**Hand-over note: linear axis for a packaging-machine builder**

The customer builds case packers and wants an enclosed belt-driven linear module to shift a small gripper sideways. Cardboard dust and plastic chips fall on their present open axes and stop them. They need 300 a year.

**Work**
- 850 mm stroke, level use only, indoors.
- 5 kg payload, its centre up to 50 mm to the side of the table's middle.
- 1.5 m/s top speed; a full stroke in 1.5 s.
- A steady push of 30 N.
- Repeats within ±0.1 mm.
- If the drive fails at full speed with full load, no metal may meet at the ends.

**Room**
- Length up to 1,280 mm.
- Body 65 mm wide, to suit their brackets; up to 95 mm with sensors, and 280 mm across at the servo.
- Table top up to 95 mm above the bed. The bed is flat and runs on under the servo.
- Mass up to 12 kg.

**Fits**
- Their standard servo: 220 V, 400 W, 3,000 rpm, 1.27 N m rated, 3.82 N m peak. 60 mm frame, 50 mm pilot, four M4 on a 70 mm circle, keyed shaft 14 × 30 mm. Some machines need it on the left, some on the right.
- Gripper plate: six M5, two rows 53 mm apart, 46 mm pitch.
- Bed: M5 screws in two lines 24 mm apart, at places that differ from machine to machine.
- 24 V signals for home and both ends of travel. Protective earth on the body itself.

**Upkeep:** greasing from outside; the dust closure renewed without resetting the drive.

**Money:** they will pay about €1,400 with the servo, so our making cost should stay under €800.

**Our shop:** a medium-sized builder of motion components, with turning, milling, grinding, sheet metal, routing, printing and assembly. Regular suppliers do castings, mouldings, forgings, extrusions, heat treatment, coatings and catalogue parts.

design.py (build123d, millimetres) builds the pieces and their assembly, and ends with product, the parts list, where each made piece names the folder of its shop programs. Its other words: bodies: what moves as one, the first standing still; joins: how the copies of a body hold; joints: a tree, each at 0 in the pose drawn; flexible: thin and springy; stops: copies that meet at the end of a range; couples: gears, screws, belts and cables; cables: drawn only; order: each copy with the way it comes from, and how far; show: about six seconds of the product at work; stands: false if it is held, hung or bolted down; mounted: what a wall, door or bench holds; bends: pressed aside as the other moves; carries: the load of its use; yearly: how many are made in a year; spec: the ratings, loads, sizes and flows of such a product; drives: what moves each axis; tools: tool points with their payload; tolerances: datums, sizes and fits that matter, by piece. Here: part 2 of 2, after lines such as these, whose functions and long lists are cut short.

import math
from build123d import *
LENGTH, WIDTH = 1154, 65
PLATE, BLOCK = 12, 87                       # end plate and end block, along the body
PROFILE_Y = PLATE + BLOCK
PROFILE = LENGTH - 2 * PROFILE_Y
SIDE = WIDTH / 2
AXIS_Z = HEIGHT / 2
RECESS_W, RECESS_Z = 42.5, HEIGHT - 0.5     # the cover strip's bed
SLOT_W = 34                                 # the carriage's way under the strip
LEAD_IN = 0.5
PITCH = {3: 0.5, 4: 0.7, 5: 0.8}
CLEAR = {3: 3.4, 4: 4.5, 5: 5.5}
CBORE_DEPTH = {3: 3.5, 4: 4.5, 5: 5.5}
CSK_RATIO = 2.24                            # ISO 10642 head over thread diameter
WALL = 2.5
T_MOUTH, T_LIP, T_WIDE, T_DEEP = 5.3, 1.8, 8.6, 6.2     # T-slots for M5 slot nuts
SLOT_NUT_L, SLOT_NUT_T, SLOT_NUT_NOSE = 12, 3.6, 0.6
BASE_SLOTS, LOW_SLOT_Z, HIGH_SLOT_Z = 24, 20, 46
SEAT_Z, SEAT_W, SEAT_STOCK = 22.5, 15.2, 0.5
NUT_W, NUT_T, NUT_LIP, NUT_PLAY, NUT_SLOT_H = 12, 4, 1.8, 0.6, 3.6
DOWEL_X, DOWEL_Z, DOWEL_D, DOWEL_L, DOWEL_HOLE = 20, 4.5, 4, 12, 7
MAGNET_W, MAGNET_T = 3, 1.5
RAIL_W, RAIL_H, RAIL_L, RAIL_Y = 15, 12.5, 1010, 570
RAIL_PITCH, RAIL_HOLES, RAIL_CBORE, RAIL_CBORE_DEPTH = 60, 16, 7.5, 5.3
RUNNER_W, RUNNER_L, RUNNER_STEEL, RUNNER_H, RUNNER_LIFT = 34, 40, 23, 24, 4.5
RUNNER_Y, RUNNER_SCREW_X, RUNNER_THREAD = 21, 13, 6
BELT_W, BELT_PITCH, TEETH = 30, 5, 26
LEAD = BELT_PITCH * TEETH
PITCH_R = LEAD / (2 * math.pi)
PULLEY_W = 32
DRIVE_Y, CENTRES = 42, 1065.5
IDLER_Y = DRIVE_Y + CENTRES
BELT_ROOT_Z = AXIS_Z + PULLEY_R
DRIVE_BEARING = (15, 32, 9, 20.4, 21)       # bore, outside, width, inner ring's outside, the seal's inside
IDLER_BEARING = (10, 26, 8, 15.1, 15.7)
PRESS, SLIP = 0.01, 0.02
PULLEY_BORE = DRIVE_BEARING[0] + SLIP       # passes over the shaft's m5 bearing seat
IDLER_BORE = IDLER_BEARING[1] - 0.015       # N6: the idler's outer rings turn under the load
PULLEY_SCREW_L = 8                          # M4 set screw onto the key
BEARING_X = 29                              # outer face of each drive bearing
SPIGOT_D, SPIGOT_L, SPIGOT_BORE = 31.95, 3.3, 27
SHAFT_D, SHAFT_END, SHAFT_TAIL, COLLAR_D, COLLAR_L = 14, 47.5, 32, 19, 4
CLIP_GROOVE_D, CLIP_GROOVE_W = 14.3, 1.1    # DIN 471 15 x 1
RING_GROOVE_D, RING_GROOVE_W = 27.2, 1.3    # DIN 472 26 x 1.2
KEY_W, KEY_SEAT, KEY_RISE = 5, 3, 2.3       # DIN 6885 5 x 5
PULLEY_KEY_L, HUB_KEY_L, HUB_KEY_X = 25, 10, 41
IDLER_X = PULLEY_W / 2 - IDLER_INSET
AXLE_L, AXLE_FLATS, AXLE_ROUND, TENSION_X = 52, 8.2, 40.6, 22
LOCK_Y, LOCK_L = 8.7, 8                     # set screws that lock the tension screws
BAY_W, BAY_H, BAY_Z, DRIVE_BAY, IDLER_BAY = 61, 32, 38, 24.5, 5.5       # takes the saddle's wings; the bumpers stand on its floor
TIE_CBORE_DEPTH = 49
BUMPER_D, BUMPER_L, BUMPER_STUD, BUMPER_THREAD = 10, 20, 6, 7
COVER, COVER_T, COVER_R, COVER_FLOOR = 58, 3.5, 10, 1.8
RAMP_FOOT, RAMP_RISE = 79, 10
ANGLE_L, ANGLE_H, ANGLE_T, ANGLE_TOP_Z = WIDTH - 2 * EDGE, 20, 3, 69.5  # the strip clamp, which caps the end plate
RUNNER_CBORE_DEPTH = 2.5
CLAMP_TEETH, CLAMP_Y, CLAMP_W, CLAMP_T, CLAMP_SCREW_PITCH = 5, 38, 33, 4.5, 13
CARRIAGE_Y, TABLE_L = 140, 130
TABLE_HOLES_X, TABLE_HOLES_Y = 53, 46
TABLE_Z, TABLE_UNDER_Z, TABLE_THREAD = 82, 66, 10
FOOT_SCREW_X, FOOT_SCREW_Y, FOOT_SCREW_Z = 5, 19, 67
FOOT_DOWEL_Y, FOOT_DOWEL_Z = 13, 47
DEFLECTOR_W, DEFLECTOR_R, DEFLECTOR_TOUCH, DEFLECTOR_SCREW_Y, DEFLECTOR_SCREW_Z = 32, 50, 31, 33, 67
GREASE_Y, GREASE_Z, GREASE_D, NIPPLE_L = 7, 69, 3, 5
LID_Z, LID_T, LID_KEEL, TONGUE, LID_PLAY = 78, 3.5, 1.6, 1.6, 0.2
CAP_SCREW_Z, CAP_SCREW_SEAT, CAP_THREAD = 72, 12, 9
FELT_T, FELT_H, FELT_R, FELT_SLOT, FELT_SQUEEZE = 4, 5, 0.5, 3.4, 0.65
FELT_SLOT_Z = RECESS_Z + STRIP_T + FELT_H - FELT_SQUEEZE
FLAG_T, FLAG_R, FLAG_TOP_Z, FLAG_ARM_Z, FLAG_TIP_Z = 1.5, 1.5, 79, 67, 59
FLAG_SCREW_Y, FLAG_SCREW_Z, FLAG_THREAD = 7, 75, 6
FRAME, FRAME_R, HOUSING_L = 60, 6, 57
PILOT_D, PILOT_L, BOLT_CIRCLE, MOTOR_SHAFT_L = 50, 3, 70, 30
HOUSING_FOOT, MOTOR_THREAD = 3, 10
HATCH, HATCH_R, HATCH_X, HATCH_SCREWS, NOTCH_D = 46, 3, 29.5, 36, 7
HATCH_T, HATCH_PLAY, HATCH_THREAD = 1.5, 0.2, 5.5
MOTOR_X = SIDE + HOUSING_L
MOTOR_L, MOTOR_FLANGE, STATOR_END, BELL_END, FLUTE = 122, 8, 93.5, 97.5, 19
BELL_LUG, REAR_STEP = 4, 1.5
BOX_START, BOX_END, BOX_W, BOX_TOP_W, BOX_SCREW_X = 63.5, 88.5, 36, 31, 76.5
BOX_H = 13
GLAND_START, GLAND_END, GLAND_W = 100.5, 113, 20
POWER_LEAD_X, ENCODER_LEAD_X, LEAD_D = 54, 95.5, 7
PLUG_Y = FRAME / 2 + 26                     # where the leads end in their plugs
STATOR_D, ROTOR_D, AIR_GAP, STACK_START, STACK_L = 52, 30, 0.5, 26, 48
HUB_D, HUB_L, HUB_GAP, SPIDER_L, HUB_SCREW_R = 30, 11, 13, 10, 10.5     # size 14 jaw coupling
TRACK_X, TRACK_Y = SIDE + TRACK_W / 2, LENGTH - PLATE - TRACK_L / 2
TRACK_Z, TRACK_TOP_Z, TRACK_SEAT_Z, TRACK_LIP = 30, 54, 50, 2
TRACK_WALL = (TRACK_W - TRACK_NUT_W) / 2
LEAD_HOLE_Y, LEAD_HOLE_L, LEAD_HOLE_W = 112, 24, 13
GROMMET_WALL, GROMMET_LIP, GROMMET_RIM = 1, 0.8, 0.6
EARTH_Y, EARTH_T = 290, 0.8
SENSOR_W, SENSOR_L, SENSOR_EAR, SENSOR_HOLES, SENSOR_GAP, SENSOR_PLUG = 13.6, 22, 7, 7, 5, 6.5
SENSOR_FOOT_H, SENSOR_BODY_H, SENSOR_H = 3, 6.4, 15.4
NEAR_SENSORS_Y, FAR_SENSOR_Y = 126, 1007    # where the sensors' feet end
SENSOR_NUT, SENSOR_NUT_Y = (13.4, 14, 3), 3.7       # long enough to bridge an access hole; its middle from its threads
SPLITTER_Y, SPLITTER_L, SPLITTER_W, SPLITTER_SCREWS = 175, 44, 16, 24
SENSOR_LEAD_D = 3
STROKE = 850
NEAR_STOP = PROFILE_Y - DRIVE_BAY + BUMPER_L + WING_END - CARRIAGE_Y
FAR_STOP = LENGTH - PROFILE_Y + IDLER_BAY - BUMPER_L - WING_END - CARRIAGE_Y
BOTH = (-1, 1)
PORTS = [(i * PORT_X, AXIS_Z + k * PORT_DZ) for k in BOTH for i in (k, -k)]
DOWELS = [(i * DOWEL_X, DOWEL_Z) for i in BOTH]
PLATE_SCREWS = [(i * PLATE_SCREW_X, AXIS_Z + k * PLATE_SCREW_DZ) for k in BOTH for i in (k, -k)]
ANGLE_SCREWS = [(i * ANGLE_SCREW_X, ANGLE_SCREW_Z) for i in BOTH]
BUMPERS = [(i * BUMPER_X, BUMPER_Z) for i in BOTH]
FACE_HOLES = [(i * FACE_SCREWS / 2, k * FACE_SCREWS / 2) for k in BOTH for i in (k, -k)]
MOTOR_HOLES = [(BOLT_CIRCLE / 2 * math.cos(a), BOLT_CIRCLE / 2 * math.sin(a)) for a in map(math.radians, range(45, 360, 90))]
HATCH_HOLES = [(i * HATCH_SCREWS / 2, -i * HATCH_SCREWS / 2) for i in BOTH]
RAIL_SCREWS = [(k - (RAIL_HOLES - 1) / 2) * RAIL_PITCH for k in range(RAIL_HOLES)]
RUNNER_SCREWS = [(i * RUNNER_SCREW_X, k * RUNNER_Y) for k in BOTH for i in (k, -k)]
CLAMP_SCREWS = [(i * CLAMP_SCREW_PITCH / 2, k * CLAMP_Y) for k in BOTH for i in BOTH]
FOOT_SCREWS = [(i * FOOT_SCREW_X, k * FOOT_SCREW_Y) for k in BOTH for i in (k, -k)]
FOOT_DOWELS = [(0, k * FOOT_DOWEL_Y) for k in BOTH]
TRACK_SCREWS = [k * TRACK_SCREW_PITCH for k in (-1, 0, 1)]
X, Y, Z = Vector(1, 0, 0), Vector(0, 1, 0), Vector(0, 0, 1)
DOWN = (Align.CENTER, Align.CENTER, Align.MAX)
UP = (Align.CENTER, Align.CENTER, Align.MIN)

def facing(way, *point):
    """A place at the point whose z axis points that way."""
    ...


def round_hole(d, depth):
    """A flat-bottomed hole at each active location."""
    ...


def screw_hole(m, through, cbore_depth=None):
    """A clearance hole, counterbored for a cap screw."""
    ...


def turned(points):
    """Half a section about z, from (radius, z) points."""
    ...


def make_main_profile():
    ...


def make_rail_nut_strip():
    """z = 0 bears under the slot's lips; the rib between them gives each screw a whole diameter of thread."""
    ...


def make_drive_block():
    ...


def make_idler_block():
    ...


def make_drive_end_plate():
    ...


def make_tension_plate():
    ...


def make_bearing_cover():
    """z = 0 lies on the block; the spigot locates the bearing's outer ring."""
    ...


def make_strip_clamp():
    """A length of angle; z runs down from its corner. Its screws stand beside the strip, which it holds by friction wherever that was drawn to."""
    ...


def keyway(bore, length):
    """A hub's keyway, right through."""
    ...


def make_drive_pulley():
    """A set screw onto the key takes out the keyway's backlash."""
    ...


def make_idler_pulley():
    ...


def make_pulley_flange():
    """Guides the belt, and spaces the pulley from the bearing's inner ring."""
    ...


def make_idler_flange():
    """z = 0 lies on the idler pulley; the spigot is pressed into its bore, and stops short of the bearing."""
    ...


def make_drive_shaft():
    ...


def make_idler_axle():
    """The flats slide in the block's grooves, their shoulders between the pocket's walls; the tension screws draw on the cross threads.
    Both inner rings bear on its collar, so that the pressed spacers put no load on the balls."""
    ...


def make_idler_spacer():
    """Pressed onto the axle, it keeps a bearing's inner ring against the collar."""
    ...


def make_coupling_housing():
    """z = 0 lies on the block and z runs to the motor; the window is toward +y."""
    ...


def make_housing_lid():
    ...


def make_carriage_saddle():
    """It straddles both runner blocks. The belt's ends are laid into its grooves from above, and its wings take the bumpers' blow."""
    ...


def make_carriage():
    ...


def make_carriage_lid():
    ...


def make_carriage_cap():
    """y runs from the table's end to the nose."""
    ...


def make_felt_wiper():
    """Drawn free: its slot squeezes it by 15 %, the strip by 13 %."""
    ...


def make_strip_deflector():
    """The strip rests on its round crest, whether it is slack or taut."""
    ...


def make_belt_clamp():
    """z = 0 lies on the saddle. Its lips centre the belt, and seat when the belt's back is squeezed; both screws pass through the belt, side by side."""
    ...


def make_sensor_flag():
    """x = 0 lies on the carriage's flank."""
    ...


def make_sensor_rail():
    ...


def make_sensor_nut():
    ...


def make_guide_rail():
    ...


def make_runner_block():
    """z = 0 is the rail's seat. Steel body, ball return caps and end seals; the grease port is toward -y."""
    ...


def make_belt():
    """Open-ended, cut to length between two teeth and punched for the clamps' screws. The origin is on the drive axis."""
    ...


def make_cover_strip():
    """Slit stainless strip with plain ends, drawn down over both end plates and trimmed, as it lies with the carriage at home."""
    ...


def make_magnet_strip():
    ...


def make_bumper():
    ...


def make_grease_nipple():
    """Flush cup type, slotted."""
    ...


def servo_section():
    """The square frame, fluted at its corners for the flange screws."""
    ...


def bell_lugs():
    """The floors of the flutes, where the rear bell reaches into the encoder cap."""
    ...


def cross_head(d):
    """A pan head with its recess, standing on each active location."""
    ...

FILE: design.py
def make_servo_case():
    top = FRAME / 2
    with BuildPart() as case:
        with BuildSketch():
            RectangleRounded(FRAME, FRAME, FRAME_R)
            with Locations(*MOTOR_HOLES):
                Circle(CLEAR[4] / 2, mode=Mode.SUBTRACT)
        extrude(amount=MOTOR_FLANGE)
        Cylinder((PILOT_D - SLIP) / 2, PILOT_L, align=DOWN)
        extrude(Plane.XY.offset(MOTOR_FLANGE) * servo_section(), BELL_END - MOTOR_FLANGE)
        extrude(Plane.XY.offset(BELL_END) * bell_lugs(), BELL_LUG)
        # Seams of the front flange and the rear bell, and the notch for prying the motor off
        for z in (MOTOR_FLANGE, STATOR_END):
            with BuildSketch(Plane.XY.offset(z)):
                add(servo_section())
                offset(servo_section(), -0.4, mode=Mode.SUBTRACT)
            extrude(amount=0.4, mode=Mode.SUBTRACT)
        with Locations((-16, top, 0)):
            Box(6, 4, 8, mode=Mode.SUBTRACT)
        # Terminal box with its two screws
        with BuildSketch(Plane(origin=(0, top, (BOX_START + BELL_END) / 2), x_dir=Z, z_dir=Y)):
            Rectangle(BELL_END - BOX_START, BOX_W)
        with BuildSketch(Plane(origin=(0, top + BOX_H, (BOX_START + BOX_END) / 2), x_dir=Z, z_dir=Y)):
            Rectangle(BOX_END - BOX_START, BOX_TOP_W)
        loft()
        with Locations(*[facing(Y, i * 14.5, top + 5, BOX_SCREW_X) for i in BOTH]):
            Cylinder(3.5, BOX_H, align=UP, mode=Mode.SUBTRACT)
            cross_head(5)
        with Locations((0, 0, STACK_START + STACK_L / 2)):
            Cylinder(STATOR_D / 2 - 3, STACK_L + 22, mode=Mode.SUBTRACT)
            Cylinder(STATOR_D / 2, STACK_L, mode=Mode.SUBTRACT)
            Cylinder(SHAFT_D / 2 + 0.55, 2 * MOTOR_L, mode=Mode.SUBTRACT)
    return case.part


def make_servo_stator():
    """Laminations with their winding heads."""
    bore = ROTOR_D / 2 + AIR_GAP
    with BuildPart() as stator:
        with Locations((0, 0, STACK_START + STACK_L / 2)):
            Cylinder(STATOR_D / 2 - 4, STACK_L + 18)
            fillet(stator.edges().filter_by(GeomType.CIRCLE), 3)
            Cylinder(STATOR_D / 2, STACK_L)
            Cylinder(bore, 2 * STACK_L, mode=Mode.SUBTRACT)
    return stator.part


def make_servo_rotor():
    """Keyed shaft, magnet drum and encoder disc."""
    journal = SHAFT_D / 2 + 0.5
    with BuildPart() as rotor:
        revolve(turned([(0, -MOTOR_SHAFT_L), (SHAFT_D / 2 - LEAD_IN, -MOTOR_SHAFT_L), (SHAFT_D / 2, LEAD_IN - MOTOR_SHAFT_L), (SHAFT_D / 2, -PILOT_L),
                        (journal, -PILOT_L), (journal, STACK_START - 10.9), (journal + 3, STACK_START - 10.9), (journal + 3, STACK_START),
                        (ROTOR_D / 2, STACK_START), (ROTOR_D / 2, STACK_START + STACK_L), (journal + 3, STACK_START + STACK_L),
                        (journal + 3, STACK_START + STACK_L + 10.9), (journal, STACK_START + STACK_L + 10.9), (journal, BELL_END + 7),
                        (16, BELL_END + 7), (16, BELL_END + 8), (0, BELL_END + 8)]))
        with BuildSketch(Plane.YZ.offset(SHAFT_D / 2 - KEY_SEAT)), Locations((0, 13 - MOTOR_SHAFT_L)):
            SlotOverall(22, KEY_W - SLIP, rotation=90)
        extrude(amount=KEY_W)
    return rotor.part


def make_encoder_cap():
    with BuildPart() as cap:
        with BuildSketch(Plane.XY.offset(BELL_END)):
            add(servo_section())
        extrude(amount=MOTOR_L - BELL_END - REAR_STEP)
        chamfer(cap.faces().sort_by(Axis.Z)[-1].edges(), 0.8)
        extrude(Plane.XY.offset(BELL_END) * bell_lugs(), BELL_LUG, mode=Mode.SUBTRACT)
        with BuildSketch(Plane.XY.offset(MOTOR_L - REAR_STEP)):
            RectangleRounded(2 * FLUTE - 3, FRAME - 2, 3)
            RectangleRounded(FRAME - 2, 2 * FLUTE - 3, 3)
        extrude(amount=REAR_STEP)
        with Locations((0, 0, MOTOR_L - 3)):
            round_hole(STATOR_D - 2, MOTOR_L)
    return cap.part


def make_encoder_board():
    """The read head's board, on three posts from the rear bell."""
    with BuildPart() as board:
        with Locations((0, 0, BELL_END)), PolarLocations(20, 3, 90):
            Cylinder(2, 10, align=UP)
        with Locations((0, 0, BELL_END + 10)):
            Cylinder(23, 1.6, align=UP)
            with Locations((0, 13)):
                Box(8, 6, 1.5, align=DOWN)
            with Locations((0, 0, 1.6)):
                Box(10, 10, 1.5, align=UP)
    return board.part


def make_encoder_outlet():
    """The clamp of the encoder's lead, with a ramp behind it."""
    top = FRAME / 2
    with BuildPart() as outlet:
        with BuildSketch(Plane(origin=(0, top, 0), x_dir=Z, z_dir=-X)):
            Polygon((GLAND_START, 0), (MOTOR_L - REAR_STEP, 0), (MOTOR_L - REAR_STEP, 2), (GLAND_END + 3.5, 3), (GLAND_END, 6), (GLAND_START, 6), align=None)
        extrude(amount=GLAND_W / 2, both=True)
        with Locations(*[facing(Y, i * 7, top + 6, (GLAND_START + GLAND_END) / 2) for i in BOTH]):
            cross_head(4.5)
    return outlet.part


def servo_lead(points):
    """A moulded lead through (z, y) points."""
    with BuildPart() as lead:
        with BuildLine() as way:
            FilletPolyline(*[(0, y, z) for z, y in points], radius=5)
        with BuildSketch(Plane(origin=way.line @ 0, z_dir=way.line % 0)):
            Circle(LEAD_D / 2)
        sweep()
    return lead.part


def make_power_lead():
    with BuildPart() as lead:
        add(servo_lead([(BOX_START, FRAME / 2 + 6), (POWER_LEAD_X, FRAME / 2 + 6), (POWER_LEAD_X, PLUG_Y)]))
    return lead.part


def make_encoder_lead():
    middle = (GLAND_START + GLAND_END) / 2
    with BuildPart() as lead:
        add(servo_lead([(middle, FRAME / 2 + 6), (middle, FRAME / 2 + 16), (ENCODER_LEAD_X, FRAME / 2 + 16), (ENCODER_LEAD_X, PLUG_Y)]))
    return lead.part


def make_power_plug():
    """M12 x 1 screw-locked power plug, S-coded to IEC 61076-2-111, 630 V 12 A: three phases and a leading earth pin"""
    shell, neck, length, bore, depth, pin_d, pin_r, pin_l = 12, 6, 24, 9.6, 9, 1.5, 2.9, 6
    with BuildPart() as plug:
        revolve(turned([(0, 0), (LEAD_D / 2, 0), (shell / 2, neck), (shell / 2, length - LEAD_IN), (shell / 2 - LEAD_IN, length), (0, length)]))
        with Locations((0, 0, length)):
            round_hole(bore, depth)
        with Locations((0, 0, length - depth)):
            with PolarLocations(bore / 2, 2, 45, 90, endpoint=True):
                Box(1.6, 1.4, depth - 1, align=UP)
            with PolarLocations(pin_r, 4):
                Cylinder(pin_d / 2, pin_l, align=UP)
            with Locations((0, pin_r)):
                Cylinder(pin_d / 2, pin_l + 1.5, align=UP)
    return plug.part


def make_encoder_plug():
    """M8 x 1 screw-locked signal plug, A-coded to IEC 61076-2-104: 5 V, 0 V and the pairs A, B and Z, with the screen on its shell"""
    shell, length, bore, depth, pin_d, pin_r, pin_l = 8, 16, 5.8, 6, 0.6, 1.7, 4
    with BuildPart() as plug:
        Cylinder(shell / 2, length, align=UP)
        chamfer(plug.edges().filter_by(GeomType.CIRCLE), LEAD_IN)
        with Locations((0, 0, length)):
            round_hole(bore, depth)
        with Locations((0, 0, length - depth)):
            with Locations((-bore / 2, 0)):
                Box(1, 0.8, depth - 1, align=UP)
            Cylinder(pin_d / 2, pin_l, align=UP)
            with PolarLocations(pin_r, 7):
                Cylinder(pin_d / 2, pin_l, align=UP)
    return plug.part


def make_coupling_hub():
    """z = 0 is the jaws' root. Keyway toward +x; a screw from -y closes the slit opposite."""
    with BuildPart() as hub:
        Cylinder(HUB_D / 2, HUB_L, align=DOWN)
        with PolarLocations(0, 2, 22.5):
            Cylinder(HUB_D / 2, HUB_GAP - 1.5, arc_size=45, align=None)
        Cylinder(SHAFT_D / 2 + 1, HUB_GAP, align=UP, mode=Mode.SUBTRACT)
        round_hole(SHAFT_D, HUB_L)
        with Locations((0, 0, -HUB_L / 2)):
            keyway(SHAFT_D, HUB_L)
        with Locations((-HUB_D / 2, 0, -HUB_L / 2 - 1)):
            Box(HUB_D, 1, HUB_L, mode=Mode.SUBTRACT)
        with Locations((-HUB_D / 2, -HUB_D / 2, -1.25)):
            Box(HUB_D, HUB_D, 0.5, mode=Mode.SUBTRACT)
        with Locations(facing(-Y, -HUB_SCREW_R, -HUB_D / 2, -HUB_L / 2)):
            screw_hole(3, HUB_D / 2, HUB_D / 2 - 4)
            round_hole(3, HUB_D)
    return hub.part


def make_coupling_spider():
    with BuildPart() as spider:
        with Locations((0, 0, -SPIDER_L / 2)), PolarLocations(0, 4, -22.5):
            Cylinder(HUB_D / 2 - 0.3, SPIDER_L, arc_size=45, align=None)
        Cylinder(SHAFT_D / 2 + 0.8, SPIDER_L)
        Hole(5)
    return spider.part


# ---------------------------------------------------------------- bought: sensors

def make_sensor():
    """y runs from the foot's end to the plug."""
    with BuildPart() as sensor:
        for start, end, h in ((0, SENSOR_EAR, SENSOR_FOOT_H), (SENSOR_EAR, 2 * SENSOR_EAR, SENSOR_H), (2 * SENSOR_EAR, SENSOR_L, SENSOR_BODY_H)):
            with Locations((0, (start + end) / 2)):
                Box(SENSOR_W, end - start, h, align=UP)
        with Locations((0, 0, SENSOR_BODY_H)):
            Box(SENSOR_GAP, 2 * SENSOR_L, SENSOR_H, align=UP, mode=Mode.SUBTRACT)
        with Locations(*[(i * SENSOR_HOLES / 2, SENSOR_EAR / 2, SENSOR_FOOT_H) for i in BOTH]):
            round_hole(CLEAR[3], SENSOR_FOOT_H)
    return sensor.part


def make_sensor_plug():
    with BuildPart() as plug:
        with Locations((0, SENSOR_L + SENSOR_PLUG / 2, 0.5)):
            Box(SENSOR_W - 1, SENSOR_PLUG, 5, align=UP)
        chamfer(plug.edges().filter_by(Axis.Z).group_by(Axis.Y)[-1], 1.5)
    return plug.part


def make_sensor_splitter():
    """x = 0 lies on the body. The three leads enter at -y; the keyed M12 plug points along the body."""
    with BuildPart() as splitter:
        with Locations((SPLITTER_W / 2, 0, 0)):
            Box(SPLITTER_W, SPLITTER_L, SPLITTER_W)
        fillet(splitter.edges().filter_by(Axis.Y), 2)
        with Locations(*[facing(X, SPLITTER_W, k * SPLITTER_SCREWS / 2, 0) for k in BOTH]):
            screw_hole(4, SPLITTER_W, SPLITTER_W - WALL)
        with Locations(facing(Y, SPLITTER_W / 2 + 1, SPLITTER_L / 2, 0)):
            Cylinder(6, 12, align=UP)
            with Locations((0, 0, 12)):
                round_hole(8.5, 9)
                with Locations((4.2, 0)):
                    Box(1.6, 1.4, 9, align=DOWN)
            with Locations((0, 0, 3)):
                Cylinder(0.5, 7, align=UP)
                with PolarLocations(2.5, 4, 45):
                    Cylinder(0.5, 7, align=UP)
    return splitter.part


def make_grommet():
    """Oval; z = 0 is the sensor rail's underside."""
    with BuildPart() as grommet:
        for z, height, over in ((-GROMMET_LIP, GROMMET_LIP, GROMMET_RIM), (0, TRACK_LIP, 0), (TRACK_LIP, GROMMET_LIP, GROMMET_RIM)):
            with BuildSketch(Plane.XY.offset(z)):
                SlotOverall(LEAD_HOLE_L + 2 * over, LEAD_HOLE_W + 2 * over, rotation=90)
                SlotOverall(LEAD_HOLE_L - 2 * GROMMET_WALL, LEAD_HOLE_W - 2 * GROMMET_WALL, rotation=90, mode=Mode.SUBTRACT)
            extrude(amount=height)
    return grommet.part


def make_earth_tab():
    """A 6.3 x 0.8 blade to DIN 46244, bent up from an eye whose teeth cut through the anodising. The teeth are left off"""
    with BuildPart() as tab:
        with BuildSketch():
            Circle(4.5)
            Rectangle(6, 6.3, align=(Align.MIN, Align.CENTER))
            Circle(4.3 / 2, mode=Mode.SUBTRACT)
        extrude(amount=EARTH_T)
        with Locations(Pos(6, 0, 0) * Rot(0, -45, 0)):
            Box(9, 6.3, EARTH_T, align=(Align.MIN, Align.CENTER, Align.MIN))
    return tab.part


# ---------------------------------------------------------------- bought: standard parts

def shank(m, length):
    return [(0, -length), (0.38 * m, -length), (m / 2, 0.12 * m - length)]


def make_cap_screw(m, length):
    """ISO 4762."""
    head, key = {3: (5.5, 2.5), 4: (7, 3), 5: (8.5, 4)}[m]
    with BuildPart() as screw:
        revolve(turned([*shank(m, length), (m / 2, 0), (head / 2, 0), (head / 2, 0.9 * m), (0.45 * head, m), (0, m)]))
        with BuildSketch(Plane.XY.offset(m)):
            RegularPolygon(key / 2, 6, major_radius=False)
        extrude(amount=-0.55 * m, mode=Mode.SUBTRACT)
    return screw.part


def make_button_screw(m, length):
    """ISO 7380."""
    head, key = 1.9 * m, {3: 2, 4: 2.5}[m]
    with BuildPart() as screw:
        revolve(turned([*shank(m, length), (m / 2, 0), (head / 2, 0), (head / 2, 0.08 * m), (0.45 * head, 0.22 * m), (0.39 * m, 0.55 * m), (0, 0.55 * m)]))
        with BuildSketch(Plane.XY.offset(0.55 * m)):
            RegularPolygon(key / 2, 6, major_radius=False)
        extrude(amount=-0.33 * m, mode=Mode.SUBTRACT)
    return screw.part


def make_countersunk_screw(m, length):
    """ISO 10642."""
    head = CSK_RATIO * m
    with BuildPart() as screw:
        revolve(turned([*shank(m, length), (m / 2, (m - head) / 2), (head / 2, 0), (0, 0)]))
        with BuildSketch():
            RegularPolygon({3: 2, 4: 2.5}[m] / 2, 6, major_radius=False)
        extrude(amount=-0.4 * m, mode=Mode.SUBTRACT)
    return screw.part


def make_pan_screw(length):
    """ISO 7045, M3."""
    with BuildPart() as screw:
        revolve(turned([*shank(3, length), (1.5, 0), (2.8, 0), (2.8, 1.1), (1.6, 2.4), (0, 2.4)]))
        with Locations((0, 0, 2.4)), PolarLocations(0, 2, angular_range=180):
            Box(3, 0.7, 1.4, align=DOWN, mode=Mode.SUBTRACT)
    return screw.part


def make_set_screw(m, length):
    """ISO 4026."""
    with BuildPart() as screw:
        revolve(turned([*shank(m, length), (m / 2, 0), (0, 0)]))
        with BuildSketch():
            RegularPolygon(m / 4, 6, major_radius=False)
        extrude(amount=-2, mode=Mode.SUBTRACT)
    return screw.part


def make_dowel():
    """ISO 2338."""
    with BuildPart() as dowel:
        Cylinder(DOWEL_D / 2, DOWEL_L, align=UP)
        chamfer(dowel.edges().filter_by(GeomType.CIRCLE), 0.4)
    return dowel.part


def make_slot_nut():
    """z = 0 bears under the slot's lips; x runs along the slot."""
    with BuildPart() as nut:
        Box(SLOT_NUT_L, T_WIDE - 0.4, SLOT_NUT_T, align=DOWN)
        chamfer(nut.edges().filter_by(Axis.X), 0.5)
        Box(SLOT_NUT_L, T_MOUTH - 0.3, SLOT_NUT_NOSE, align=UP)
        Hole(4 / 2)
    return nut.part


def make_key(length):
    """DIN 6885 A; x = 0 lies on the keyseat's floor."""
    with BuildPart() as key:
        with BuildSketch(Plane.YZ):
            SlotOverall(length, KEY_W, rotation=90)
        extrude(amount=KEY_W)
    return key.part


def make_ring(inside, outside, width):
    with BuildPart() as ring:
        Cylinder(outside / 2, width, align=UP)
        Hole(inside / 2)
        chamfer(ring.edges().filter_by(GeomType.CIRCLE), 0.3)
    return ring.part


def make_circlip(inside, outside, thickness, lug_r):
    """DIN 471 and DIN 472, with the eyes for the pliers."""
    with BuildPart() as clip:
        with BuildSketch():
            Circle(outside / 2)
            Circle(inside / 2, mode=Mode.SUBTRACT)
            with PolarLocations(lug_r, 2, -16, 32, endpoint=True):
                Circle(1.7)
                Circle(0.8, mode=Mode.SUBTRACT)
            Rectangle(outside, 1.6, align=(Align.MIN, Align.CENTER), mode=Mode.SUBTRACT)
        extrude(amount=thickness)
    return clip.part


# ---------------------------------------------------------------- places

HALF_TURN = Rot(0, 0, 180)
FLIP = Rot(180, 0, 0)
NEAR_END, FAR_END = Pos(0, 0, 0), Pos(0, LENGTH, 0) * HALF_TURN         # y runs inward from each end face
ENDS = (NEAR_END, FAR_END)
CARRIAGE = Pos(0, CARRIAGE_Y, 0)
CARRIAGE_ENDS = (CARRIAGE * HALF_TURN, CARRIAGE)
DRIVE = Plane(origin=(0, DRIVE_Y, AXIS_Z), x_dir=-Y, z_dir=X).location  # z along the shaft, keys toward the end plate
IDLER = Plane(origin=(0, IDLER_Y, AXIS_Z), x_dir=-Y, z_dir=X).location
IDLER_PHASE = -360 * (CENTRES % BELT_PITCH) / LEAD
HOUSING = facing(X, SIDE, DRIVE_Y, AXIS_Z)
MOTOR = facing(X, MOTOR_X, DRIVE_Y, AXIS_Z)
HATCH_PLACE = Pos(SIDE + HATCH_X, DRIVE_Y, AXIS_Z + FRAME / 2 - HATCH_T)
COVER_PLACE = facing(-X, -SIDE, DRIVE_Y, AXIS_Z)
HUBS = (DRIVE * Pos(0, 0, SHAFT_END), DRIVE * Pos(0, 0, SHAFT_END + HUB_GAP) * Rot(0, 180, 0))
SENSORS = (Pos(TRACK_X, NEAR_SENSORS_Y, TRACK_SEAT_Z) * HALF_TURN, Pos(TRACK_X, NEAR_SENSORS_Y, TRACK_SEAT_Z), Pos(TRACK_X, FAR_SENSOR_Y, TRACK_SEAT_Z))
SPLITTER_NUTS = [(SPLITTER_Y + k * SPLITTER_SCREWS / 2, LOW_SLOT_Z) for k in BOTH]
FLANK_NUTS = [*[(TRACK_Y + y, HIGH_SLOT_Z) for y in TRACK_SCREWS[:2]], *SPLITTER_NUTS, (EARTH_Y, LOW_SLOT_Z)]
EARTH = facing(X, SIDE, EARTH_Y, LOW_SLOT_Z)

if __name__ == "__main__":
    screws = {size: make_cap_screw(*size) for size in ((3, 8), (3, 10), (3, 20), (4, 12), (4, 16), (4, 20), (5, 50))}
    buttons = {size: make_button_screw(*size) for size in ((3, 6), (4, 6), (4, 8), (4, 10))}
    countersunk, pan = {size: make_countersunk_screw(*size) for size in ((3, 10), (4, 8), (4, 12))}, make_pan_screw(6)
    drive_inner, drive_outer = make_ring(DRIVE_BEARING[0], DRIVE_BEARING[3], DRIVE_BEARING[2]), make_ring(DRIVE_BEARING[4], DRIVE_BEARING[1], DRIVE_BEARING[2])
    idler_inner, idler_outer = make_ring(IDLER_BEARING[0], IDLER_BEARING[3], IDLER_BEARING[2]), make_ring(IDLER_BEARING[4], IDLER_BEARING[1], IDLER_BEARING[2])
    drive_seats = [DRIVE * Pos(0, 0, z) for z in (-BEARING_X, BEARING_X - DRIVE_BEARING[2])]
    idler_seats = [IDLER * Pos(0, 0, z) for z in (-IDLER_X, IDLER_X - IDLER_BEARING[2])]
    magnet, dowel, bumper, slot_nut, runner, nipple = make_magnet_strip(), make_dowel(), make_bumper(), make_slot_nut(), make_runner_block(), make_grease_nipple()
    flange, idler_flange, spacer = make_pulley_flange(), make_idler_flange(), make_idler_spacer()
    hub, bore_clip = make_coupling_hub(), make_circlip(23, RING_GROOVE_D, 1.2, 11.2)
    angle, clamp, deflector, cap, felt = make_strip_clamp(), make_belt_clamp(), make_strip_deflector(), make_carriage_cap(), make_felt_wiper()
    sensor, plug, sensor_nut, set_screw = make_sensor(), make_sensor_plug(), make_sensor_nut(), make_set_screw(3, LOCK_L)

    assembly = Compound(children=[
        Location((0, LENGTH / 2, 0)) * make_main_profile(),  # Main profile-1
        Location((0, RAIL_Y, SEAT_Z - NUT_LIP)) * make_rail_nut_strip(),  # Rail nut strip-1
        Location((0, RAIL_Y, SEAT_Z)) * make_guide_rail(),  # Guide rail-1
        *[Pos(0, RAIL_Y + y, SEAT_Z + RAIL_H - RAIL_CBORE_DEPTH) * screws[4, 12] for y in RAIL_SCREWS],  # Rail screw
        *[Pos(i * (SLOT_W + MAGNET_W) / 2, LENGTH / 2, RECESS_Z) * magnet for i in BOTH],  # Magnet strip
        *[facing(X, SIDE - T_LIP, y, z) * slot_nut for y, z in FLANK_NUTS],  # Slot nut
        *[end * facing(Y, x, PROFILE_Y - DOWEL_L / 2, z) * dowel for end in ENDS for x, z in DOWELS],  # Dowel

        NEAR_END * Pos(0, PLATE, 0) * make_drive_block(),  # Drive block-1
        FAR_END * Pos(0, PLATE, 0) * make_idler_block(),  # Idler block-1
        *[end * facing(-Y, x, PLATE + TIE_CBORE_DEPTH, z) * screws[5, 50] for end in ENDS for x, z in PORTS],  # Block screw
        *[end * facing(Y, x, PROFILE_Y - depth, z) * bumper for end, depth in zip(ENDS, (DRIVE_BAY, IDLER_BAY)) for x, z in BUMPERS],  # Bumper
        NEAR_END * make_drive_end_plate(),  # Drive end plate-1
        FAR_END * make_tension_plate(),  # Tension plate-1
        *[end * facing(-Y, x, CBORE_DEPTH[4], z) * screws[4, 16] for end in ENDS for x, z in PLATE_SCREWS],  # Plate screw

        DRIVE * make_drive_shaft(),  # Drive shaft-1
        DRIVE * make_drive_pulley(),  # Drive pulley-1
        *[DRIVE * side * Pos(0, 0, PULLEY_W / 2) * flange for side in (FLIP, Pos())],  # Pulley flange
        DRIVE * Pos(DRIVE_BEARING[0] / 2 - KEY_SEAT, 0, 0) * make_key(PULLEY_KEY_L),  # Pulley key-1
        DRIVE * facing(X, DRIVE_BEARING[0] / 2 - KEY_SEAT + KEY_W + PULLEY_SCREW_L, 0, 0) * make_set_screw(4, PULLEY_SCREW_L),  # Pulley set screw-1
        DRIVE * Pos(SHAFT_D / 2 - KEY_SEAT, 0, HUB_KEY_X) * make_key(HUB_KEY_L),  # Hub key-1
        *[seat * drive_inner for seat in drive_seats],  # Drive bearing inner ring
        *[seat * drive_outer for seat in drive_seats],  # Drive bearing outer ring
        DRIVE * Pos(0, 0, -BEARING_X - CLIP_GROOVE_W) * make_circlip(CLIP_GROOVE_D, 18.6, 1, 8.6),  # Shaft circlip-1
        COVER_PLACE * make_bearing_cover(),  # Bearing cover-1
        *[COVER_PLACE * Pos(x, y, COVER_T) * countersunk[4, 12] for x, y in FACE_HOLES],  # Cover screw

        IDLER * make_idler_axle(),  # Idler axle-1
        IDLER * Rot(0, 0, IDLER_PHASE) * make_idler_pulley(),  # Idler pulley-1
        *[seat * idler_inner for seat in idler_seats],  # Idler bearing inner ring
        *[seat * idler_outer for seat in idler_seats],  # Idler bearing outer ring
        *[IDLER * side * Pos(0, 0, IDLER_X - IDLER_BEARING[2] - 1.2) * bore_clip for side in (FLIP, Pos())],  # Bore circlip
        *[IDLER * side * Pos(0, 0, PULLEY_W / 2) * idler_flange for side in (FLIP, Pos())],  # Idler flange
        *[IDLER * side * Pos(0, 0, IDLER_X) * spacer for side in (FLIP, Pos())],  # Idler spacer
        *[FAR_END * facing(-Y, i * TENSION_X, CBORE_DEPTH[5], AXIS_Z) * screws[5, 50] for i in BOTH],  # Tension screw
        *[FAR_END * facing(i * X, i * (TENSION_X + 5 / 2 + LOCK_L), LOCK_Y, AXIS_Z) * set_screw for i in BOTH],  # Tension lock screw
        Location((0, DRIVE_Y, AXIS_Z)) * make_belt(),  # Belt-1

        *[end * Pos(0, RUNNER_Y, SEAT_Z) * runner for end in CARRIAGE_ENDS],  # Runner block
        CARRIAGE * make_carriage_saddle(),  # Carriage saddle-1
        *[CARRIAGE * Pos(x, y, BELT_ROOT_Z - RUNNER_CBORE_DEPTH) * buttons[4, 8] for x, y in RUNNER_SCREWS],  # Runner screw
        *[end * Pos(0, CLAMP_Y, BELT_ROOT_Z) * clamp for end in CARRIAGE_ENDS],  # Belt clamp
        *[CARRIAGE * Pos(x, y, BELT_ROOT_Z + CLAMP_T) * buttons[4, 10] for x, y in CLAMP_SCREWS],  # Belt clamp screw
        CARRIAGE * make_carriage(),  # Carriage-1
        *[CARRIAGE * Pos(x, y, FOOT_DOWEL_Z) * dowel for x, y in FOOT_DOWELS],  # Carriage dowel
        *[CARRIAGE * Pos(x, y, FOOT_SCREW_Z) * screws[4, 20] for x, y in FOOT_SCREWS],  # Carriage screw
        *[end * deflector for end in CARRIAGE_ENDS],  # Strip deflector
        *[end * Pos(0, DEFLECTOR_SCREW_Y, DEFLECTOR_SCREW_Z) * buttons[3, 6] for end in CARRIAGE_ENDS],  # Deflector screw
        *[CARRIAGE * facing(-X, -SIDE, k * GREASE_Y, GREASE_Z) * nipple for k in BOTH],  # Grease nipple
        CARRIAGE * Pos(0, 0, LID_Z) * make_carriage_lid(),  # Carriage lid-1
        *[end * Pos(0, TABLE_L / 2, 0) * cap for end in CARRIAGE_ENDS],  # Carriage cap
        *[end * facing(Y, 0, RAMP_FOOT, FELT_SLOT_Z - FELT_H / 2) * felt for end in CARRIAGE_ENDS],  # Felt wiper
        *[end * facing(Y, i * TABLE_HOLES_X / 2, TABLE_L / 2 + CAP_SCREW_SEAT, CAP_SCREW_Z) * screws[3, 20] for end in CARRIAGE_ENDS for i in BOTH],  # Cap screw
        CARRIAGE * Pos(SIDE, 0, 0) * make_sensor_flag(),  # Sensor flag-1
        *[CARRIAGE * facing(X, SIDE + FLAG_T, k * FLAG_SCREW_Y, FLAG_SCREW_Z) * buttons[3, 6] for k in BOTH],  # Flag screw

        Location((0, 0, 0)) * make_cover_strip(),  # Cover strip-1
        *[end * Pos(0, 0, ANGLE_TOP_Z) * Rot(0, 180, 0) * angle for end in ENDS],  # Strip clamp
        *[end * facing(-Y, x, 0, z) * countersunk[3, 10] for end in ENDS for x, z in ANGLE_SCREWS],  # Strip clamp screw

        HOUSING * make_coupling_housing(),  # Coupling housing-1
        *[HOUSING * Pos(x, y, HOUSING_FOOT) * screws[4, 12] for x, y in FACE_HOLES],  # Housing screw
        *[place * hub for place in HUBS],  # Coupling hub
        *[place * facing(-Y, -HUB_SCREW_R, -4, -HUB_L / 2) * screws[3, 10] for place in HUBS],  # Hub screw
        DRIVE * Pos(0, 0, SHAFT_END + HUB_GAP / 2) * make_coupling_spider(),  # Coupling spider-1
        HATCH_PLACE * make_housing_lid(),  # Housing lid-1
        *[HATCH_PLACE * Pos(x, y, HATCH_T) * pan for x, y in HATCH_HOLES],  # Lid screw
        MOTOR * make_servo_case(),  # Servo case-1
        MOTOR * make_servo_stator(),  # Servo stator-1

        MOTOR * make_servo_rotor(),  # Servo rotor-1
        MOTOR * make_encoder_cap(),  # Encoder cap-1
        MOTOR * make_encoder_board(),  # Encoder board-1
        MOTOR * make_encoder_outlet(),  # Encoder outlet-1
        MOTOR * make_power_lead(),  # Power lead-1
        MOTOR * make_encoder_lead(),  # Encoder lead-1
        MOTOR * facing(Y, 0, PLUG_Y, POWER_LEAD_X) * make_power_plug(),  # Power plug-1
        MOTOR * facing(Y, 0, PLUG_Y, ENCODER_LEAD_X) * make_encoder_plug(),  # Encoder plug-1
        *[MOTOR * Pos(x, y, MOTOR_FLANGE) * screws[4, 16] for x, y in MOTOR_HOLES],  # Motor screw

        Location((TRACK_X, TRACK_Y, 0)) * make_sensor_rail(),  # Sensor rail-1
        *[facing(X, SIDE + TRACK_WALL, TRACK_Y + y, HIGH_SLOT_Z) * countersunk[4, 8] for y in TRACK_SCREWS],  # Sensor rail screw
        *[place * sensor for place in SENSORS],  # Photo sensor
        *[place * plug for place in SENSORS],  # Sensor plug
        *[place * Pos(0, SENSOR_EAR / 2, -TRACK_LIP - SENSOR_NUT[2]) * sensor_nut for place in SENSORS],  # Sensor nut
        *[place * Pos(i * SENSOR_HOLES / 2, SENSOR_EAR / 2, SENSOR_FOOT_H) * screws[3, 8] for place in SENSORS for i in BOTH],  # Sensor screw
        Location((SIDE, SPLITTER_Y, LOW_SLOT_Z)) * make_sensor_splitter(),  # Sensor splitter-1
        *[facing(X, SIDE + WALL, y, z) * buttons[4, 8] for y, z in SPLITTER_NUTS],  # Splitter screw
        Location((TRACK_X, LEAD_HOLE_Y, TRACK_Z)) * make_grommet(),  # Grommet-1
        EARTH * make_earth_tab(),  # Earth tab-1
        EARTH * Pos(0, 0, EARTH_T) * buttons[4, 6],  # Earth screw-1
    ])


# ---------------------------------------------------------------- product

def copies(name, count):
    return [f"{name}-{k + 1}" for k in range(count)]


def made(folder, material, finish):
    return {"folder": folder, "material": material, "finish": finish}


def thread(male, m, start, end):
    return {"male": male, "d": m, "pitch": PITCH[m], "from": list(start), "to": list(end)}


def put(names, way=None, travel=None, **more):
    step = {"put": [names] if isinstance(names, str) else names, **more}
    return {**step, "from": list(way), "travel": travel} if way else step


def arc_points(x, y, z, r, start, end, turn):
    """Points and directions on a cable's bend in a plane across x: about (y, z), from angle start to end, in quarter turns."""
    return [["frame", [x, y + r * math.cos(a), z + r * math.sin(a)], [0, -turn * math.sin(a), turn * math.cos(a)]]
            for a in map(math.radians, range(start, end + turn, 90 * turn))]


def sensor_leads():
    """Each lead turns down into the sensor rail, runs along its floor, drops through the grommet and enters the splitter."""
    plug_z, floor_z, reach = TRACK_SEAT_Z + 3, TRACK_Z + TRACK_LIP + GROMMET_LIP + 1.7, SENSOR_L + SENSOR_PLUG
    r, entry = (plug_z - floor_z) / 2, SPLITTER_Y - SPLITTER_L / 2
    near = arc_points(TRACK_X, NEAR_SENSORS_Y - reach, floor_z + r, r, 90, 270, 1)
    leads = [[*near, ["frame", [TRACK_X, LEAD_HOLE_Y + 1, TRACK_Z], [0, 1, -0.8]], ["frame", [TRACK_X, entry - 15, LOW_SLOT_Z + 3], [0, 1, 0]],
              ["frame", [TRACK_X, entry, LOW_SLOT_Z + 3], [0, 1, 0]]]]
    for y, i in ((NEAR_SENSORS_Y + reach, -1), (FAR_SENSOR_Y + reach, 1)):
        x = TRACK_X + i * 3.6
        lying = [["frame", [TRACK_X + i * 5.8, at, floor_z - GROMMET_LIP], [0, -1, 0]] for at in (y - 30, entry + 15)] if i > 0 else []
        leads.append([*arc_points(TRACK_X, y, floor_z + r, r, 90, -90, -1), *lying, *arc_points(x, LEAD_HOLE_Y + 5, floor_z - r, r, 90, 270, 1),
                      ["frame", [x, entry, floor_z - 2 * r], [0, 1, 0]]])
    return [{"d": SENSOR_LEAD_D, "finish": "black rubber", "through": points} for points in leads]


WHITE, PALE_BLUE, CREAM = "#f4f4f4 anodised", "#bfffff anodised", "#f1e8d1 paint"
SERVO = "AC servo motor, 60 frame, 220 V 400 W, 3000 rpm, 1.27 N m, with 2500-line encoder"
GUIDE = "ball profile rail guide size 15: EGR15U rail 1010 long with EGH15SA runner blocks"
COUPLING = "jaw coupling size 14, 30 x 35, clamping hubs bored 14 with keyway, 92 Shore A spider"
SENSOR = "slotted photo sensor EE-SX674, 5 mm gap, 24 V 35 mA, NPN, with its plug"
RATED_TORQUE, PEAK_TORQUE = 1.27, 3.82
# With direct drive, 1.5 kg make the load 30 times the rotor's inertia and 5 kg 72 times: heavy loads are run with soft gains and S-ramps.
PAYLOAD_KG, SPEED = 5, 1500

product = {
    "name": "Enclosed belt-driven linear module, size 65, 850 mm stroke",
    "yearly": 300,
    "pieces": {
        "Main profile": made("main_profile", "aluminium 6063-T6", WHITE),
        "Rail nut strip": made("rail_nut_strip", "mild steel S235", "zinc steel"),
        "Drive block": made("drive_block", "aluminium 6061-T6", WHITE),
        "Idler block": made("idler_block", "aluminium 6061-T6", WHITE),
        "Drive end plate": made("drive_end_plate", "aluminium 6061-T6", WHITE),
        "Tension plate": made("tension_plate", "aluminium 6061-T6", WHITE),
        "Bearing cover": made("bearing_cover", "aluminium 6061-T6", "#12ffff anodised"),
        "Strip clamp": made("strip_clamp", "aluminium 6063-T6", WHITE),
        "Drive shaft": made("drive_shaft", "steel C45", "steel"),
        "Drive pulley": made("drive_pulley", "aluminium 6061-T6", "aluminium"),
        "Pulley flange": made("pulley_flange", "aluminium 6061-T6", "aluminium"),
        "Idler axle": made("idler_axle", "steel C45", "steel"),
        "Idler pulley": made("idler_pulley", "aluminium 6061-T6", "aluminium"),
        "Idler flange": made("idler_flange", "aluminium 6061-T6", "aluminium"),
        "Idler spacer": made("idler_spacer", "aluminium 6061-T6", "aluminium"),
        "Coupling housing": made("coupling_housing", "aluminium 6061-T6", WHITE),
        "Housing lid": made("housing_lid", "aluminium 5052-H32", WHITE),
        "Carriage saddle": made("carriage_saddle", "aluminium 6061-T6", "aluminium"),
        "Carriage": made("carriage", "aluminium 6063-T6", PALE_BLUE),
        "Carriage lid": made("carriage_lid", "aluminium 6063-T6", PALE_BLUE),
        "Carriage cap": made("carriage_cap", "acetal (POM)", "white plastic"),
        "Felt wiper": made("felt_wiper", "felt", "grey felt"),
        "Strip deflector": made("strip_deflector", "acetal (POM)", "white plastic"),
        "Belt clamp": made("belt_clamp", "steel C45", "zinc steel"),
        "Sensor flag": made("sensor_flag", "structural steel S355", "#f4f4f4 paint"),
        "Sensor rail": made("sensor_rail", "aluminium 6063-T6", PALE_BLUE),
        "Sensor nut": made("sensor_nut", "stainless steel 304", "stainless steel"),

        "Guide rail": {"bought": GUIDE, "material": "steel", "finish": "steel", "grams": 1262},
        "Runner block": {"bought": GUIDE, "material": "steel", "finish": "steel", "grams": 90,
                         "threads": [thread(False, 4, (i * RUNNER_SCREW_X, 0, RUNNER_H), (i * RUNNER_SCREW_X, 0, RUNNER_H - RUNNER_THREAD)) for i in BOTH]},
        "Belt": {"bought": "open-ended timing belt HTD 5M, 30 wide, polyurethane with steel cords, 900 N", "material": "TPU", "finish": "black rubber", "grams": 290},
        "Cover strip": {"bought": "magnetic stainless sealing strip 40 x 0.15, hard-rolled, slit, with rounded edges", "material": "stainless steel 430", "finish": "#f4f4f4 satin",
                        "flexible": True, "grams": 56},
        "Magnet strip": {"bought": "self-adhesive ferrite rubber magnet strip 3 x 1.5", "material": "rubber", "finish": "black rubber", "grams": 16},
        "Bumper": {"bought": "polyurethane buffer 10 x 20, 90 Shore A, on a steel base with M4 x 6 stud", "material": "rubber", "finish": "black rubber", "grams": 3,
                   "threads": [thread(True, 4, (0, 0, 0), (0, 0, -BUMPER_STUD))]},
        "Grease nipple": {"bought": "flush cup grease nipple M4", "material": "brass", "finish": "brass", "grams": 0.5,
                          "threads": [thread(True, 4, (0, 0, 0), (0, 0, -NIPPLE_L))]},
        "Slot nut": {"bought": "T-slot nut M4 for slot 5", "material": "steel", "finish": "zinc steel", "grams": 2.4,
                     "threads": [thread(False, 4, (0, 0, SLOT_NUT_NOSE), (0, 0, -SLOT_NUT_T))]},
        "Drive bearing inner ring": {"bought": "BEARING 6002"}, "Drive bearing outer ring": {"bought": "BEARING 6002"},
        "Idler bearing inner ring": {"bought": "BEARING 6000"}, "Idler bearing outer ring": {"bought": "BEARING 6000"},
        "Pulley key": {"bought": "parallel key DIN 6885 A 5 x 5 x 25", "material": "steel", "finish": "steel"},
        "Hub key": {"bought": "parallel key DIN 6885 A 5 x 5 x 10", "material": "steel", "finish": "steel"},
        "Shaft circlip": {"bought": "circlip DIN 471 15 x 1", "material": "spring steel", "finish": "blackened steel", "flexible": True},
        "Bore circlip": {"bought": "circlip DIN 472 26 x 1.2", "material": "spring steel", "finish": "blackened steel", "flexible": True},
        "Coupling hub": {"bought": COUPLING, "material": "aluminium", "finish": "aluminium", "grams": 19,
                         "threads": [thread(False, 3, (-HUB_SCREW_R, 0.5, -HUB_L / 2), (-HUB_SCREW_R, 8, -HUB_L / 2))]},
        "Coupling spider": {"bought": COUPLING, "material": "TPU", "finish": "#d02018 plastic", "grams": 4},
        "Servo case": {"bought": SERVO, "material": "aluminium", "finish": CREAM, "grams": 430},
        "Servo stator": {"bought": SERVO, "material": "steel", "finish": "copper", "grams": 570},
        "Servo rotor": {"bought": SERVO, "material": "steel", "finish": "steel", "grams": 400},
        "Encoder cap": {"bought": SERVO, "material": "PBT-GF30", "finish": "black plastic", "grams": 48},
        "Encoder board": {"bought": SERVO, "material": "FR4", "finish": "green plastic", "grams": 10},
        "Encoder outlet": {"bought": SERVO, "material": "aluminium", "finish": "#f8f0df paint", "grams": 6},
        "Power lead": {"bought": SERVO, "material": "PVC", "finish": "black plastic", "grams": 3},
        "Encoder lead": {"bought": SERVO, "material": "PVC", "finish": "black plastic", "grams": 3},
        "Power plug": {"bought": SERVO, "material": "PBT-GF30 V0", "finish": "black plastic", "grams": 7},
        "Encoder plug": {"bought": SERVO, "material": "brass", "finish": "#c4c4bc satin", "grams": 3},
        "Photo sensor": {"bought": SENSOR, "material": "PBT-GF30", "finish": "#696963 plastic", "grams": 3},
        "Sensor plug": {"bought": SENSOR, "material": "PA6", "finish": "black plastic", "grams": 1},
        "Sensor splitter": {"bought": "moulded sensor splitter 24 V 2 A, three leads to one M12 five-pin plug", "material": "PA6", "finish": "black plastic", "grams": 22},
        "Grommet": {"bought": "oval grommet for a 24 x 13 hole in a 2 mm wall", "material": "rubber EPDM", "finish": "black rubber", "grams": 0.4},
        "Earth tab": {"bought": "earthing tab 6.3 x 0.8 with toothed M4 eye", "material": "brass", "finish": "brass", "grams": 0.8},
        "Earth screw": {"bought": "ISO7380 M4x6"},
        "Dowel": {"bought": "ISO2338 4x12"}, "Carriage dowel": {"bought": "ISO2338 4x12"}, "Pulley set screw": {"bought": "ISO4026 M4x8"},
        "Block screw": {"bought": "ISO4762 M5x50"}, "Tension screw": {"bought": "ISO4762 M5x50"}, "Tension lock screw": {"bought": "ISO4026 M3x8"},
        "Rail screw": {"bought": "ISO4762 M4x12"}, "Housing screw": {"bought": "ISO4762 M4x12"},
        "Plate screw": {"bought": "ISO4762 M4x16"}, "Motor screw": {"bought": "ISO4762 M4x16"},
        "Runner screw": {"bought": "ISO7380 M4x8"}, "Belt clamp screw": {"bought": "ISO7380 M4x10"}, "Carriage screw": {"bought": "ISO4762 M4x20"},
        "Deflector screw": {"bought": "ISO7380 M3x6"}, "Hub screw": {"bought": "ISO4762 M3x10"},
        "Cap screw": {"bought": "ISO4762 M3x20"}, "Sensor screw": {"bought": "ISO4762 M3x8"},
        "Cover screw": {"bought": "ISO10642 M4x12"}, "Lid screw": {"bought": "ISO7045 M3x6"},
        "Flag screw": {"bought": "ISO7380 M3x6"}, "Strip clamp screw": {"bought": "ISO10642 M3x10"},
        "Sensor rail screw": {"bought": "ISO10642 M4x8"}, "Splitter screw": {"bought": "ISO7380 M4x8"},
    },
    "bodies": {
        "frame": ["Main profile-1"],
        "carriage": ["Carriage-1", "Carriage saddle-1", "Carriage lid-1", "Sensor flag-1",
                     *[c for name in ("Runner screw", "Belt clamp screw", "Carriage screw", "Cap screw") for c in copies(name, 4)],
                     *[c for name in ("Runner block", "Belt clamp", "Carriage dowel", "Strip deflector", "Deflector screw", "Grease nipple", "Carriage cap",
                                      "Felt wiper", "Flag screw") for c in copies(name, 2)]],
        "drive shaft": ["Drive shaft-1", "Drive pulley-1", "Pulley key-1", "Pulley set screw-1", "Hub key-1", "Shaft circlip-1", "Coupling spider-1", "Servo rotor-1",
                        *[c for name in ("Pulley flange", "Drive bearing inner ring", "Coupling hub", "Hub screw") for c in copies(name, 2)]],
        "idler": ["Idler pulley-1", *copies("Idler flange", 2), *copies("Idler bearing outer ring", 2), *copies("Bore circlip", 2)],
    },
    # Screws on the carriage and the rail, and the pulley's set screw, go in with medium thread lock.
    "joins": [
        *[[c, "Main profile-1", "glue"] for c in copies("Magnet strip", 2)],
        *[[c, "Main profile-1", "press"] for c in copies("Dowel", 4)],
        *[[c, "Carriage-1", "press"] for c in copies("Carriage dowel", 2)],
        *[[c, "Drive shaft-1", "press"] for c in copies("Drive bearing inner ring", 2)],
        *[[c, "Idler pulley-1", "press"] for c in copies("Idler bearing outer ring", 2) + copies("Idler flange", 2)],
        *[[c, "Idler axle-1", "press"] for c in copies("Idler spacer", 2)],
        *[[f"Felt wiper-{k}", f"Carriage cap-{k}", "press"] for k in (1, 2)],
        ["Grommet-1", "Sensor rail-1", "snap"],
        ["Coupling hub-1", "Drive shaft-1", "clamp"], ["Coupling hub-2", "Servo rotor-1", "clamp"],
    ],
    # Two settings are no joints here: the tension screws move the idler's axle 4 in and 8 out (200 N in each belt run),
    # and each sensor slides along its rail until its screws clamp it
    "joints": [
        {"name": "travel", "type": "slide", "on": "frame", "moves": "carriage", "at": [0, CARRIAGE_Y, SEAT_Z + RAIL_H], "axis": [0, 1, 0], "range": [NEAR_STOP, FAR_STOP]},
        {"name": "motor", "type": "hinge", "on": "frame", "moves": "drive shaft", "at": [0, DRIVE_Y, AXIS_Z], "axis": [-1, 0, 0]},
        {"name": "idler", "type": "hinge", "on": "frame", "moves": "idler", "at": [0, IDLER_Y, AXIS_Z], "axis": [-1, 0, 0]},
    ],
    "stops": [{"joint": "travel", "at": NEAR_STOP, "between": ["Carriage saddle-1", "Bumper-1"]},
              {"joint": "travel", "at": FAR_STOP, "between": ["Carriage saddle-1", "Bumper-3"]}],
    # The motor drives the carriage, not the reverse, and the belt is open: the saddle and its two clamps close the loop
    "couples": [
        {"follows": "motor", "drive": "travel", "ratio": 360 / LEAD, "between": ["Drive pulley-1", "Belt clamp-1"], "belt": "Belt-1"},
        {"follows": "idler", "drive": "motor", "between": ["Idler pulley-1", "Drive pulley-1"], "belt": "Belt-1"},
    ],
    "bends": [["Cover strip-1", c] for name, count in (("Strip deflector", 2), ("Deflector screw", 2), ("Felt wiper", 2), ("Carriage cap", 2), ("Carriage", 1),
                                                        ("Carriage screw", 4)) for c in copies(name, count)],
    "drives": [{"joint": "travel", "by": ["Servo stator-1", "Servo rotor-1"], "rated": round(1000 * RATED_TORQUE / PITCH_R),
                "peak": round(1000 * PEAK_TORQUE / PITCH_R), "speed": SPEED, "brake": False}],
    "tools": [{"on": "Carriage-1", "at": [0, CARRIAGE_Y, TABLE_Z], "payload_kg": PAYLOAD_KG}],
    # Supplies, all from the cabinet:
    #   servo drive, three phases at 220 V, 2.8 A rated and 8.5 A peak, with earth -> M12 power plug -> power lead -> stator and case
    #   The drive stands behind the cabinet's breaker and contactor, and its current limit and thermal model are the motor's only overload guard.
    #   protective earth -> earth tab on the profile, as the anodised joints don't bond it to the motor
    #   servo drive, 5 V 0.2 A and the pairs A, B and Z, which give the commutation at power-up -> M8 eight-pin plug -> encoder lead -> encoder board
    #   24 V 0.1 A -> A-coded M12 plug of the splitter -> one three-core lead each to near limit, home and far limit; their outputs return to the drive's inputs
    #   None of the three plugs fits another's cable.
    #   The limits open when tripped. The cabinet's emergency stop brakes the axis and removes torque. There is no brake, and no cable moves.
    "cables": sensor_leads(),
    "order": [
        put("Main profile-1"),
        put("Rail nut strip-1", -Y, PROFILE),
        *[put(c, -Y, 550) for c in ("Slot nut-2", "Slot nut-1", "Slot nut-5", "Slot nut-4", "Slot nut-3")],
        put(copies("Magnet strip", 2), Z, 10),
        put("Guide rail-1", Z, 50),
        put(copies("Rail screw", RAIL_HOLES), Z, 55),
        put("Runner block-2", -Y, 125), put("Runner block-1", -Y, 85),
        put("Carriage saddle-1", -Y, 135), put(copies("Runner screw", 4), Z, 30),
        put(["Dowel-1", "Dowel-2"], -Y, 15), put(["Dowel-3", "Dowel-4"], Y, 15),
        {"group": "shaft", "steps": [put("Drive shaft-1"), put(["Drive bearing inner ring-2", "Drive bearing outer ring-2"], -X, 70),
                                     put(["Pulley key-1", "Hub key-1"], -Y, 15)]},
        {"group": "drive end", "steps": [
            put("Drive block-1"), put(["Bumper-1", "Bumper-2"], Y, 40), put("Drive pulley-1", -Y, 60), put("Pulley flange-1", -Y, 60), put("Pulley flange-2", -Y, 60),
            put("@shaft", X, 75), put(["Drive bearing inner ring-1", "Drive bearing outer ring-1"], -X, 20), put("Shaft circlip-1", -X, 10),
            put("Pulley set screw-1", -Y, 25),
            put("Bearing cover-1", -X, 10), put(copies("Cover screw", 4), -X, 20)]},
        put("@drive end", -Y, 50),
        put(copies("Block screw", 8)[:4], -Y, 100),
        # The idler's first bearing is pressed up to its circlip; the second by both rings at once, up to the axle's collar.
        {"group": "idler", "steps": [
            put("Idler pulley-1"), put("Bore circlip-1", -X, 20), put("Bore circlip-2", X, 20),
            put(["Idler bearing inner ring-1", "Idler bearing outer ring-1"], -X, 15), put("Idler axle-1", X, 55),
            put(["Idler bearing inner ring-2", "Idler bearing outer ring-2"], X, 25),
            put("Idler flange-1", -X, 20), put("Idler flange-2", X, 20),
            put("Idler spacer-1", -X, 20), put("Idler spacer-2", X, 20)]},
        {"group": "idler end", "steps": [put("Idler block-1"), put(["Bumper-3", "Bumper-4"], -Y, 30), put("@idler", Y, 65)]},
        put("@idler end", Y, 35),
        put(copies("Block screw", 8)[4:], Y, 100),
        # The belt's ends are laid into the saddle and clamped through the open slot, with 1.2 N m on each screw.
        put("Belt-1", in_place="threaded"),
        put(copies("Belt clamp", 2), Z, 20), put(copies("Belt clamp screw", 4), Z, 25),
        put("Drive end plate-1", -Y, 10), put(copies("Plate screw", 8)[:4], -Y, 25),
        put("Tension plate-1", Y, 10), put(copies("Plate screw", 8)[4:], Y, 25),
        # With the slot still open, the belt is drawn up until its long upper span rings at 21 Hz, and is run both ways to square the idler.
        put(copies("Tension screw", 2), Y, 60), put("Tension lock screw-1", X, 12), put("Tension lock screw-2", -X, 12),
        {"group": "carriage", "steps": [put("Carriage-1"), put(copies("Carriage dowel", 2), -Z, 15), put(copies("Grease nipple", 2), -X, 10)]},
        put("@carriage", Z, 30), put(copies("Carriage screw", 4), Z, 40),
        put(copies("Strip deflector", 2), Z, 25), put(copies("Deflector screw", 2), Z, 30),
        put("Cover strip-1", Z, 45),
        put("Carriage lid-1", Y, 140),
        *[step for k, way in ((1, -Y), (2, Y)) for step in (
            {"group": f"cap {k}", "steps": [put(f"Carriage cap-{k}"), put(f"Felt wiper-{k}", -Z, 10)]},
            put(f"@cap {k}", Z, 20), put([f"Cap screw-{2 * k - 1}", f"Cap screw-{2 * k}"], way, 25))],
        put("Strip clamp-1", -Y, 15), put(copies("Strip clamp screw", 4)[:2], -Y, 15),
        # One stroke settles the strip; its far tail is drawn down until it lies flat, then clamped and trimmed. The belt's setting stays as it is.
        put("Strip clamp-2", Y, 15), put(copies("Strip clamp screw", 4)[2:], Y, 15),
        {"group": "sensors", "steps": [put("Sensor rail-1"), put("Grommet-1", -Z, 10)]},
        put("@sensors", X, 20), put(copies("Sensor rail screw", 3), X, 30),
        put("Sensor nut-2", -Y, 55), put("Sensor nut-1", -Y, 45), put("Sensor nut-3", Y, 140),
        # The plugs hang on the splitter's leads and are threaded up through the grommet
        *[put([f"Photo sensor-{k}", f"Sensor plug-{k}"], Z, 20) for k in (1, 2, 3)],
        put(copies("Sensor screw", 6), Z, 25),
        put("Sensor splitter-1", X, 25), put(copies("Splitter screw", 2), X, 25),
        put("Coupling housing-1", X, 25), put(copies("Housing screw", 4), X, 70),
        # Both hub screws are tightened through the window.
        {"group": "hub", "steps": [put("Coupling hub-1"), put("Hub screw-1", Z, 25)]},
        put("@hub", X, 60), put("Coupling spider-1", X, 45),
        {"group": "servo", "steps": [
            put(["Servo case-1", "Servo stator-1", "Servo rotor-1", "Encoder cap-1", "Encoder board-1", "Encoder outlet-1", "Power lead-1", "Encoder lead-1",
                 "Power plug-1", "Encoder plug-1"]),
            put("Coupling hub-2", -X, 20)]},
        put("@servo", X, 45), put(copies("Motor screw", 4), X, 130), put("Hub screw-2", Z, 40),
        put("Housing lid-1", Z, 10), put(copies("Lid screw", 2), Z, 12),
        put("Earth tab-1", X, 25), put("Earth screw-1", X, 25),
        put("Sensor flag-1", Z, 25), put(copies("Flag screw", 2), X, 12),
    ],
    "show": [{"move": {"travel": STROKE}, "seconds": 2}, {"move": {"travel": 300}, "seconds": 1.3},
             {"move": {"travel": 550}, "seconds": 0.9}, {"move": {"travel": 0}, "seconds": 1.6}],
    "tolerances": {
        "Drive block": {"general": "ISO 2768-mK", "datums": [[SIDE - 5, BLOCK, LOW_SLOT_Z], [SIDE, BLOCK - 10, AXIS_Z], [0, BLOCK / 2, 0]],
                        "features": [{"at": [i * (BEARING_X - 4), DRIVE_Y - PLATE, AXIS_Z], "d": DRIVE_BEARING[1], "size": "H7", "position": 0.05, "ra": 1.6}
                                     for i in BOTH]},
        "Coupling housing": {"general": "ISO 2768-mK", "datums": [[FRAME / 2 - 5, 0, 0], [SPIGOT_D / 2, 0, -SPIGOT_L / 2]],
                             "features": [{"at": [PILOT_D / 2, 0, HOUSING_L - PILOT_L / 2], "size": "H7", "position": 0.05, "ra": 1.6}]},
        "Drive pulley": {"general": "ISO 2768-mK", "features": [{"at": [-PULLEY_BORE / 2, 0, 0], "size": "H7", "ra": 1.6}]},
        "Idler pulley": {"general": "ISO 2768-mK",
                         "features": [{"at": [IDLER_BORE / 2, 0, k * (IDLER_X - IDLER_BEARING[2] / 2)], "size": "JS6", "ra": 1.6} for k in BOTH]},
    },
    "stands": False,
    "mounted": ["Main profile-1"],
    # Seals, guide and belt may drag 0.6 N m, which leaves 30 of the rated 61 N for the work.
    "spec": {"grams": 9800, "size": [248, LENGTH, None], "volts": 220, "watts": 400,
             "work": [{"drive": "travel", "by": "motor", "out": "travel", "travel": STROKE, "newtons": 30, "rated": 61}]},
    "carries": [{"on": ["Carriage-1"], "newtons": 10 * PAYLOAD_KG}],
}
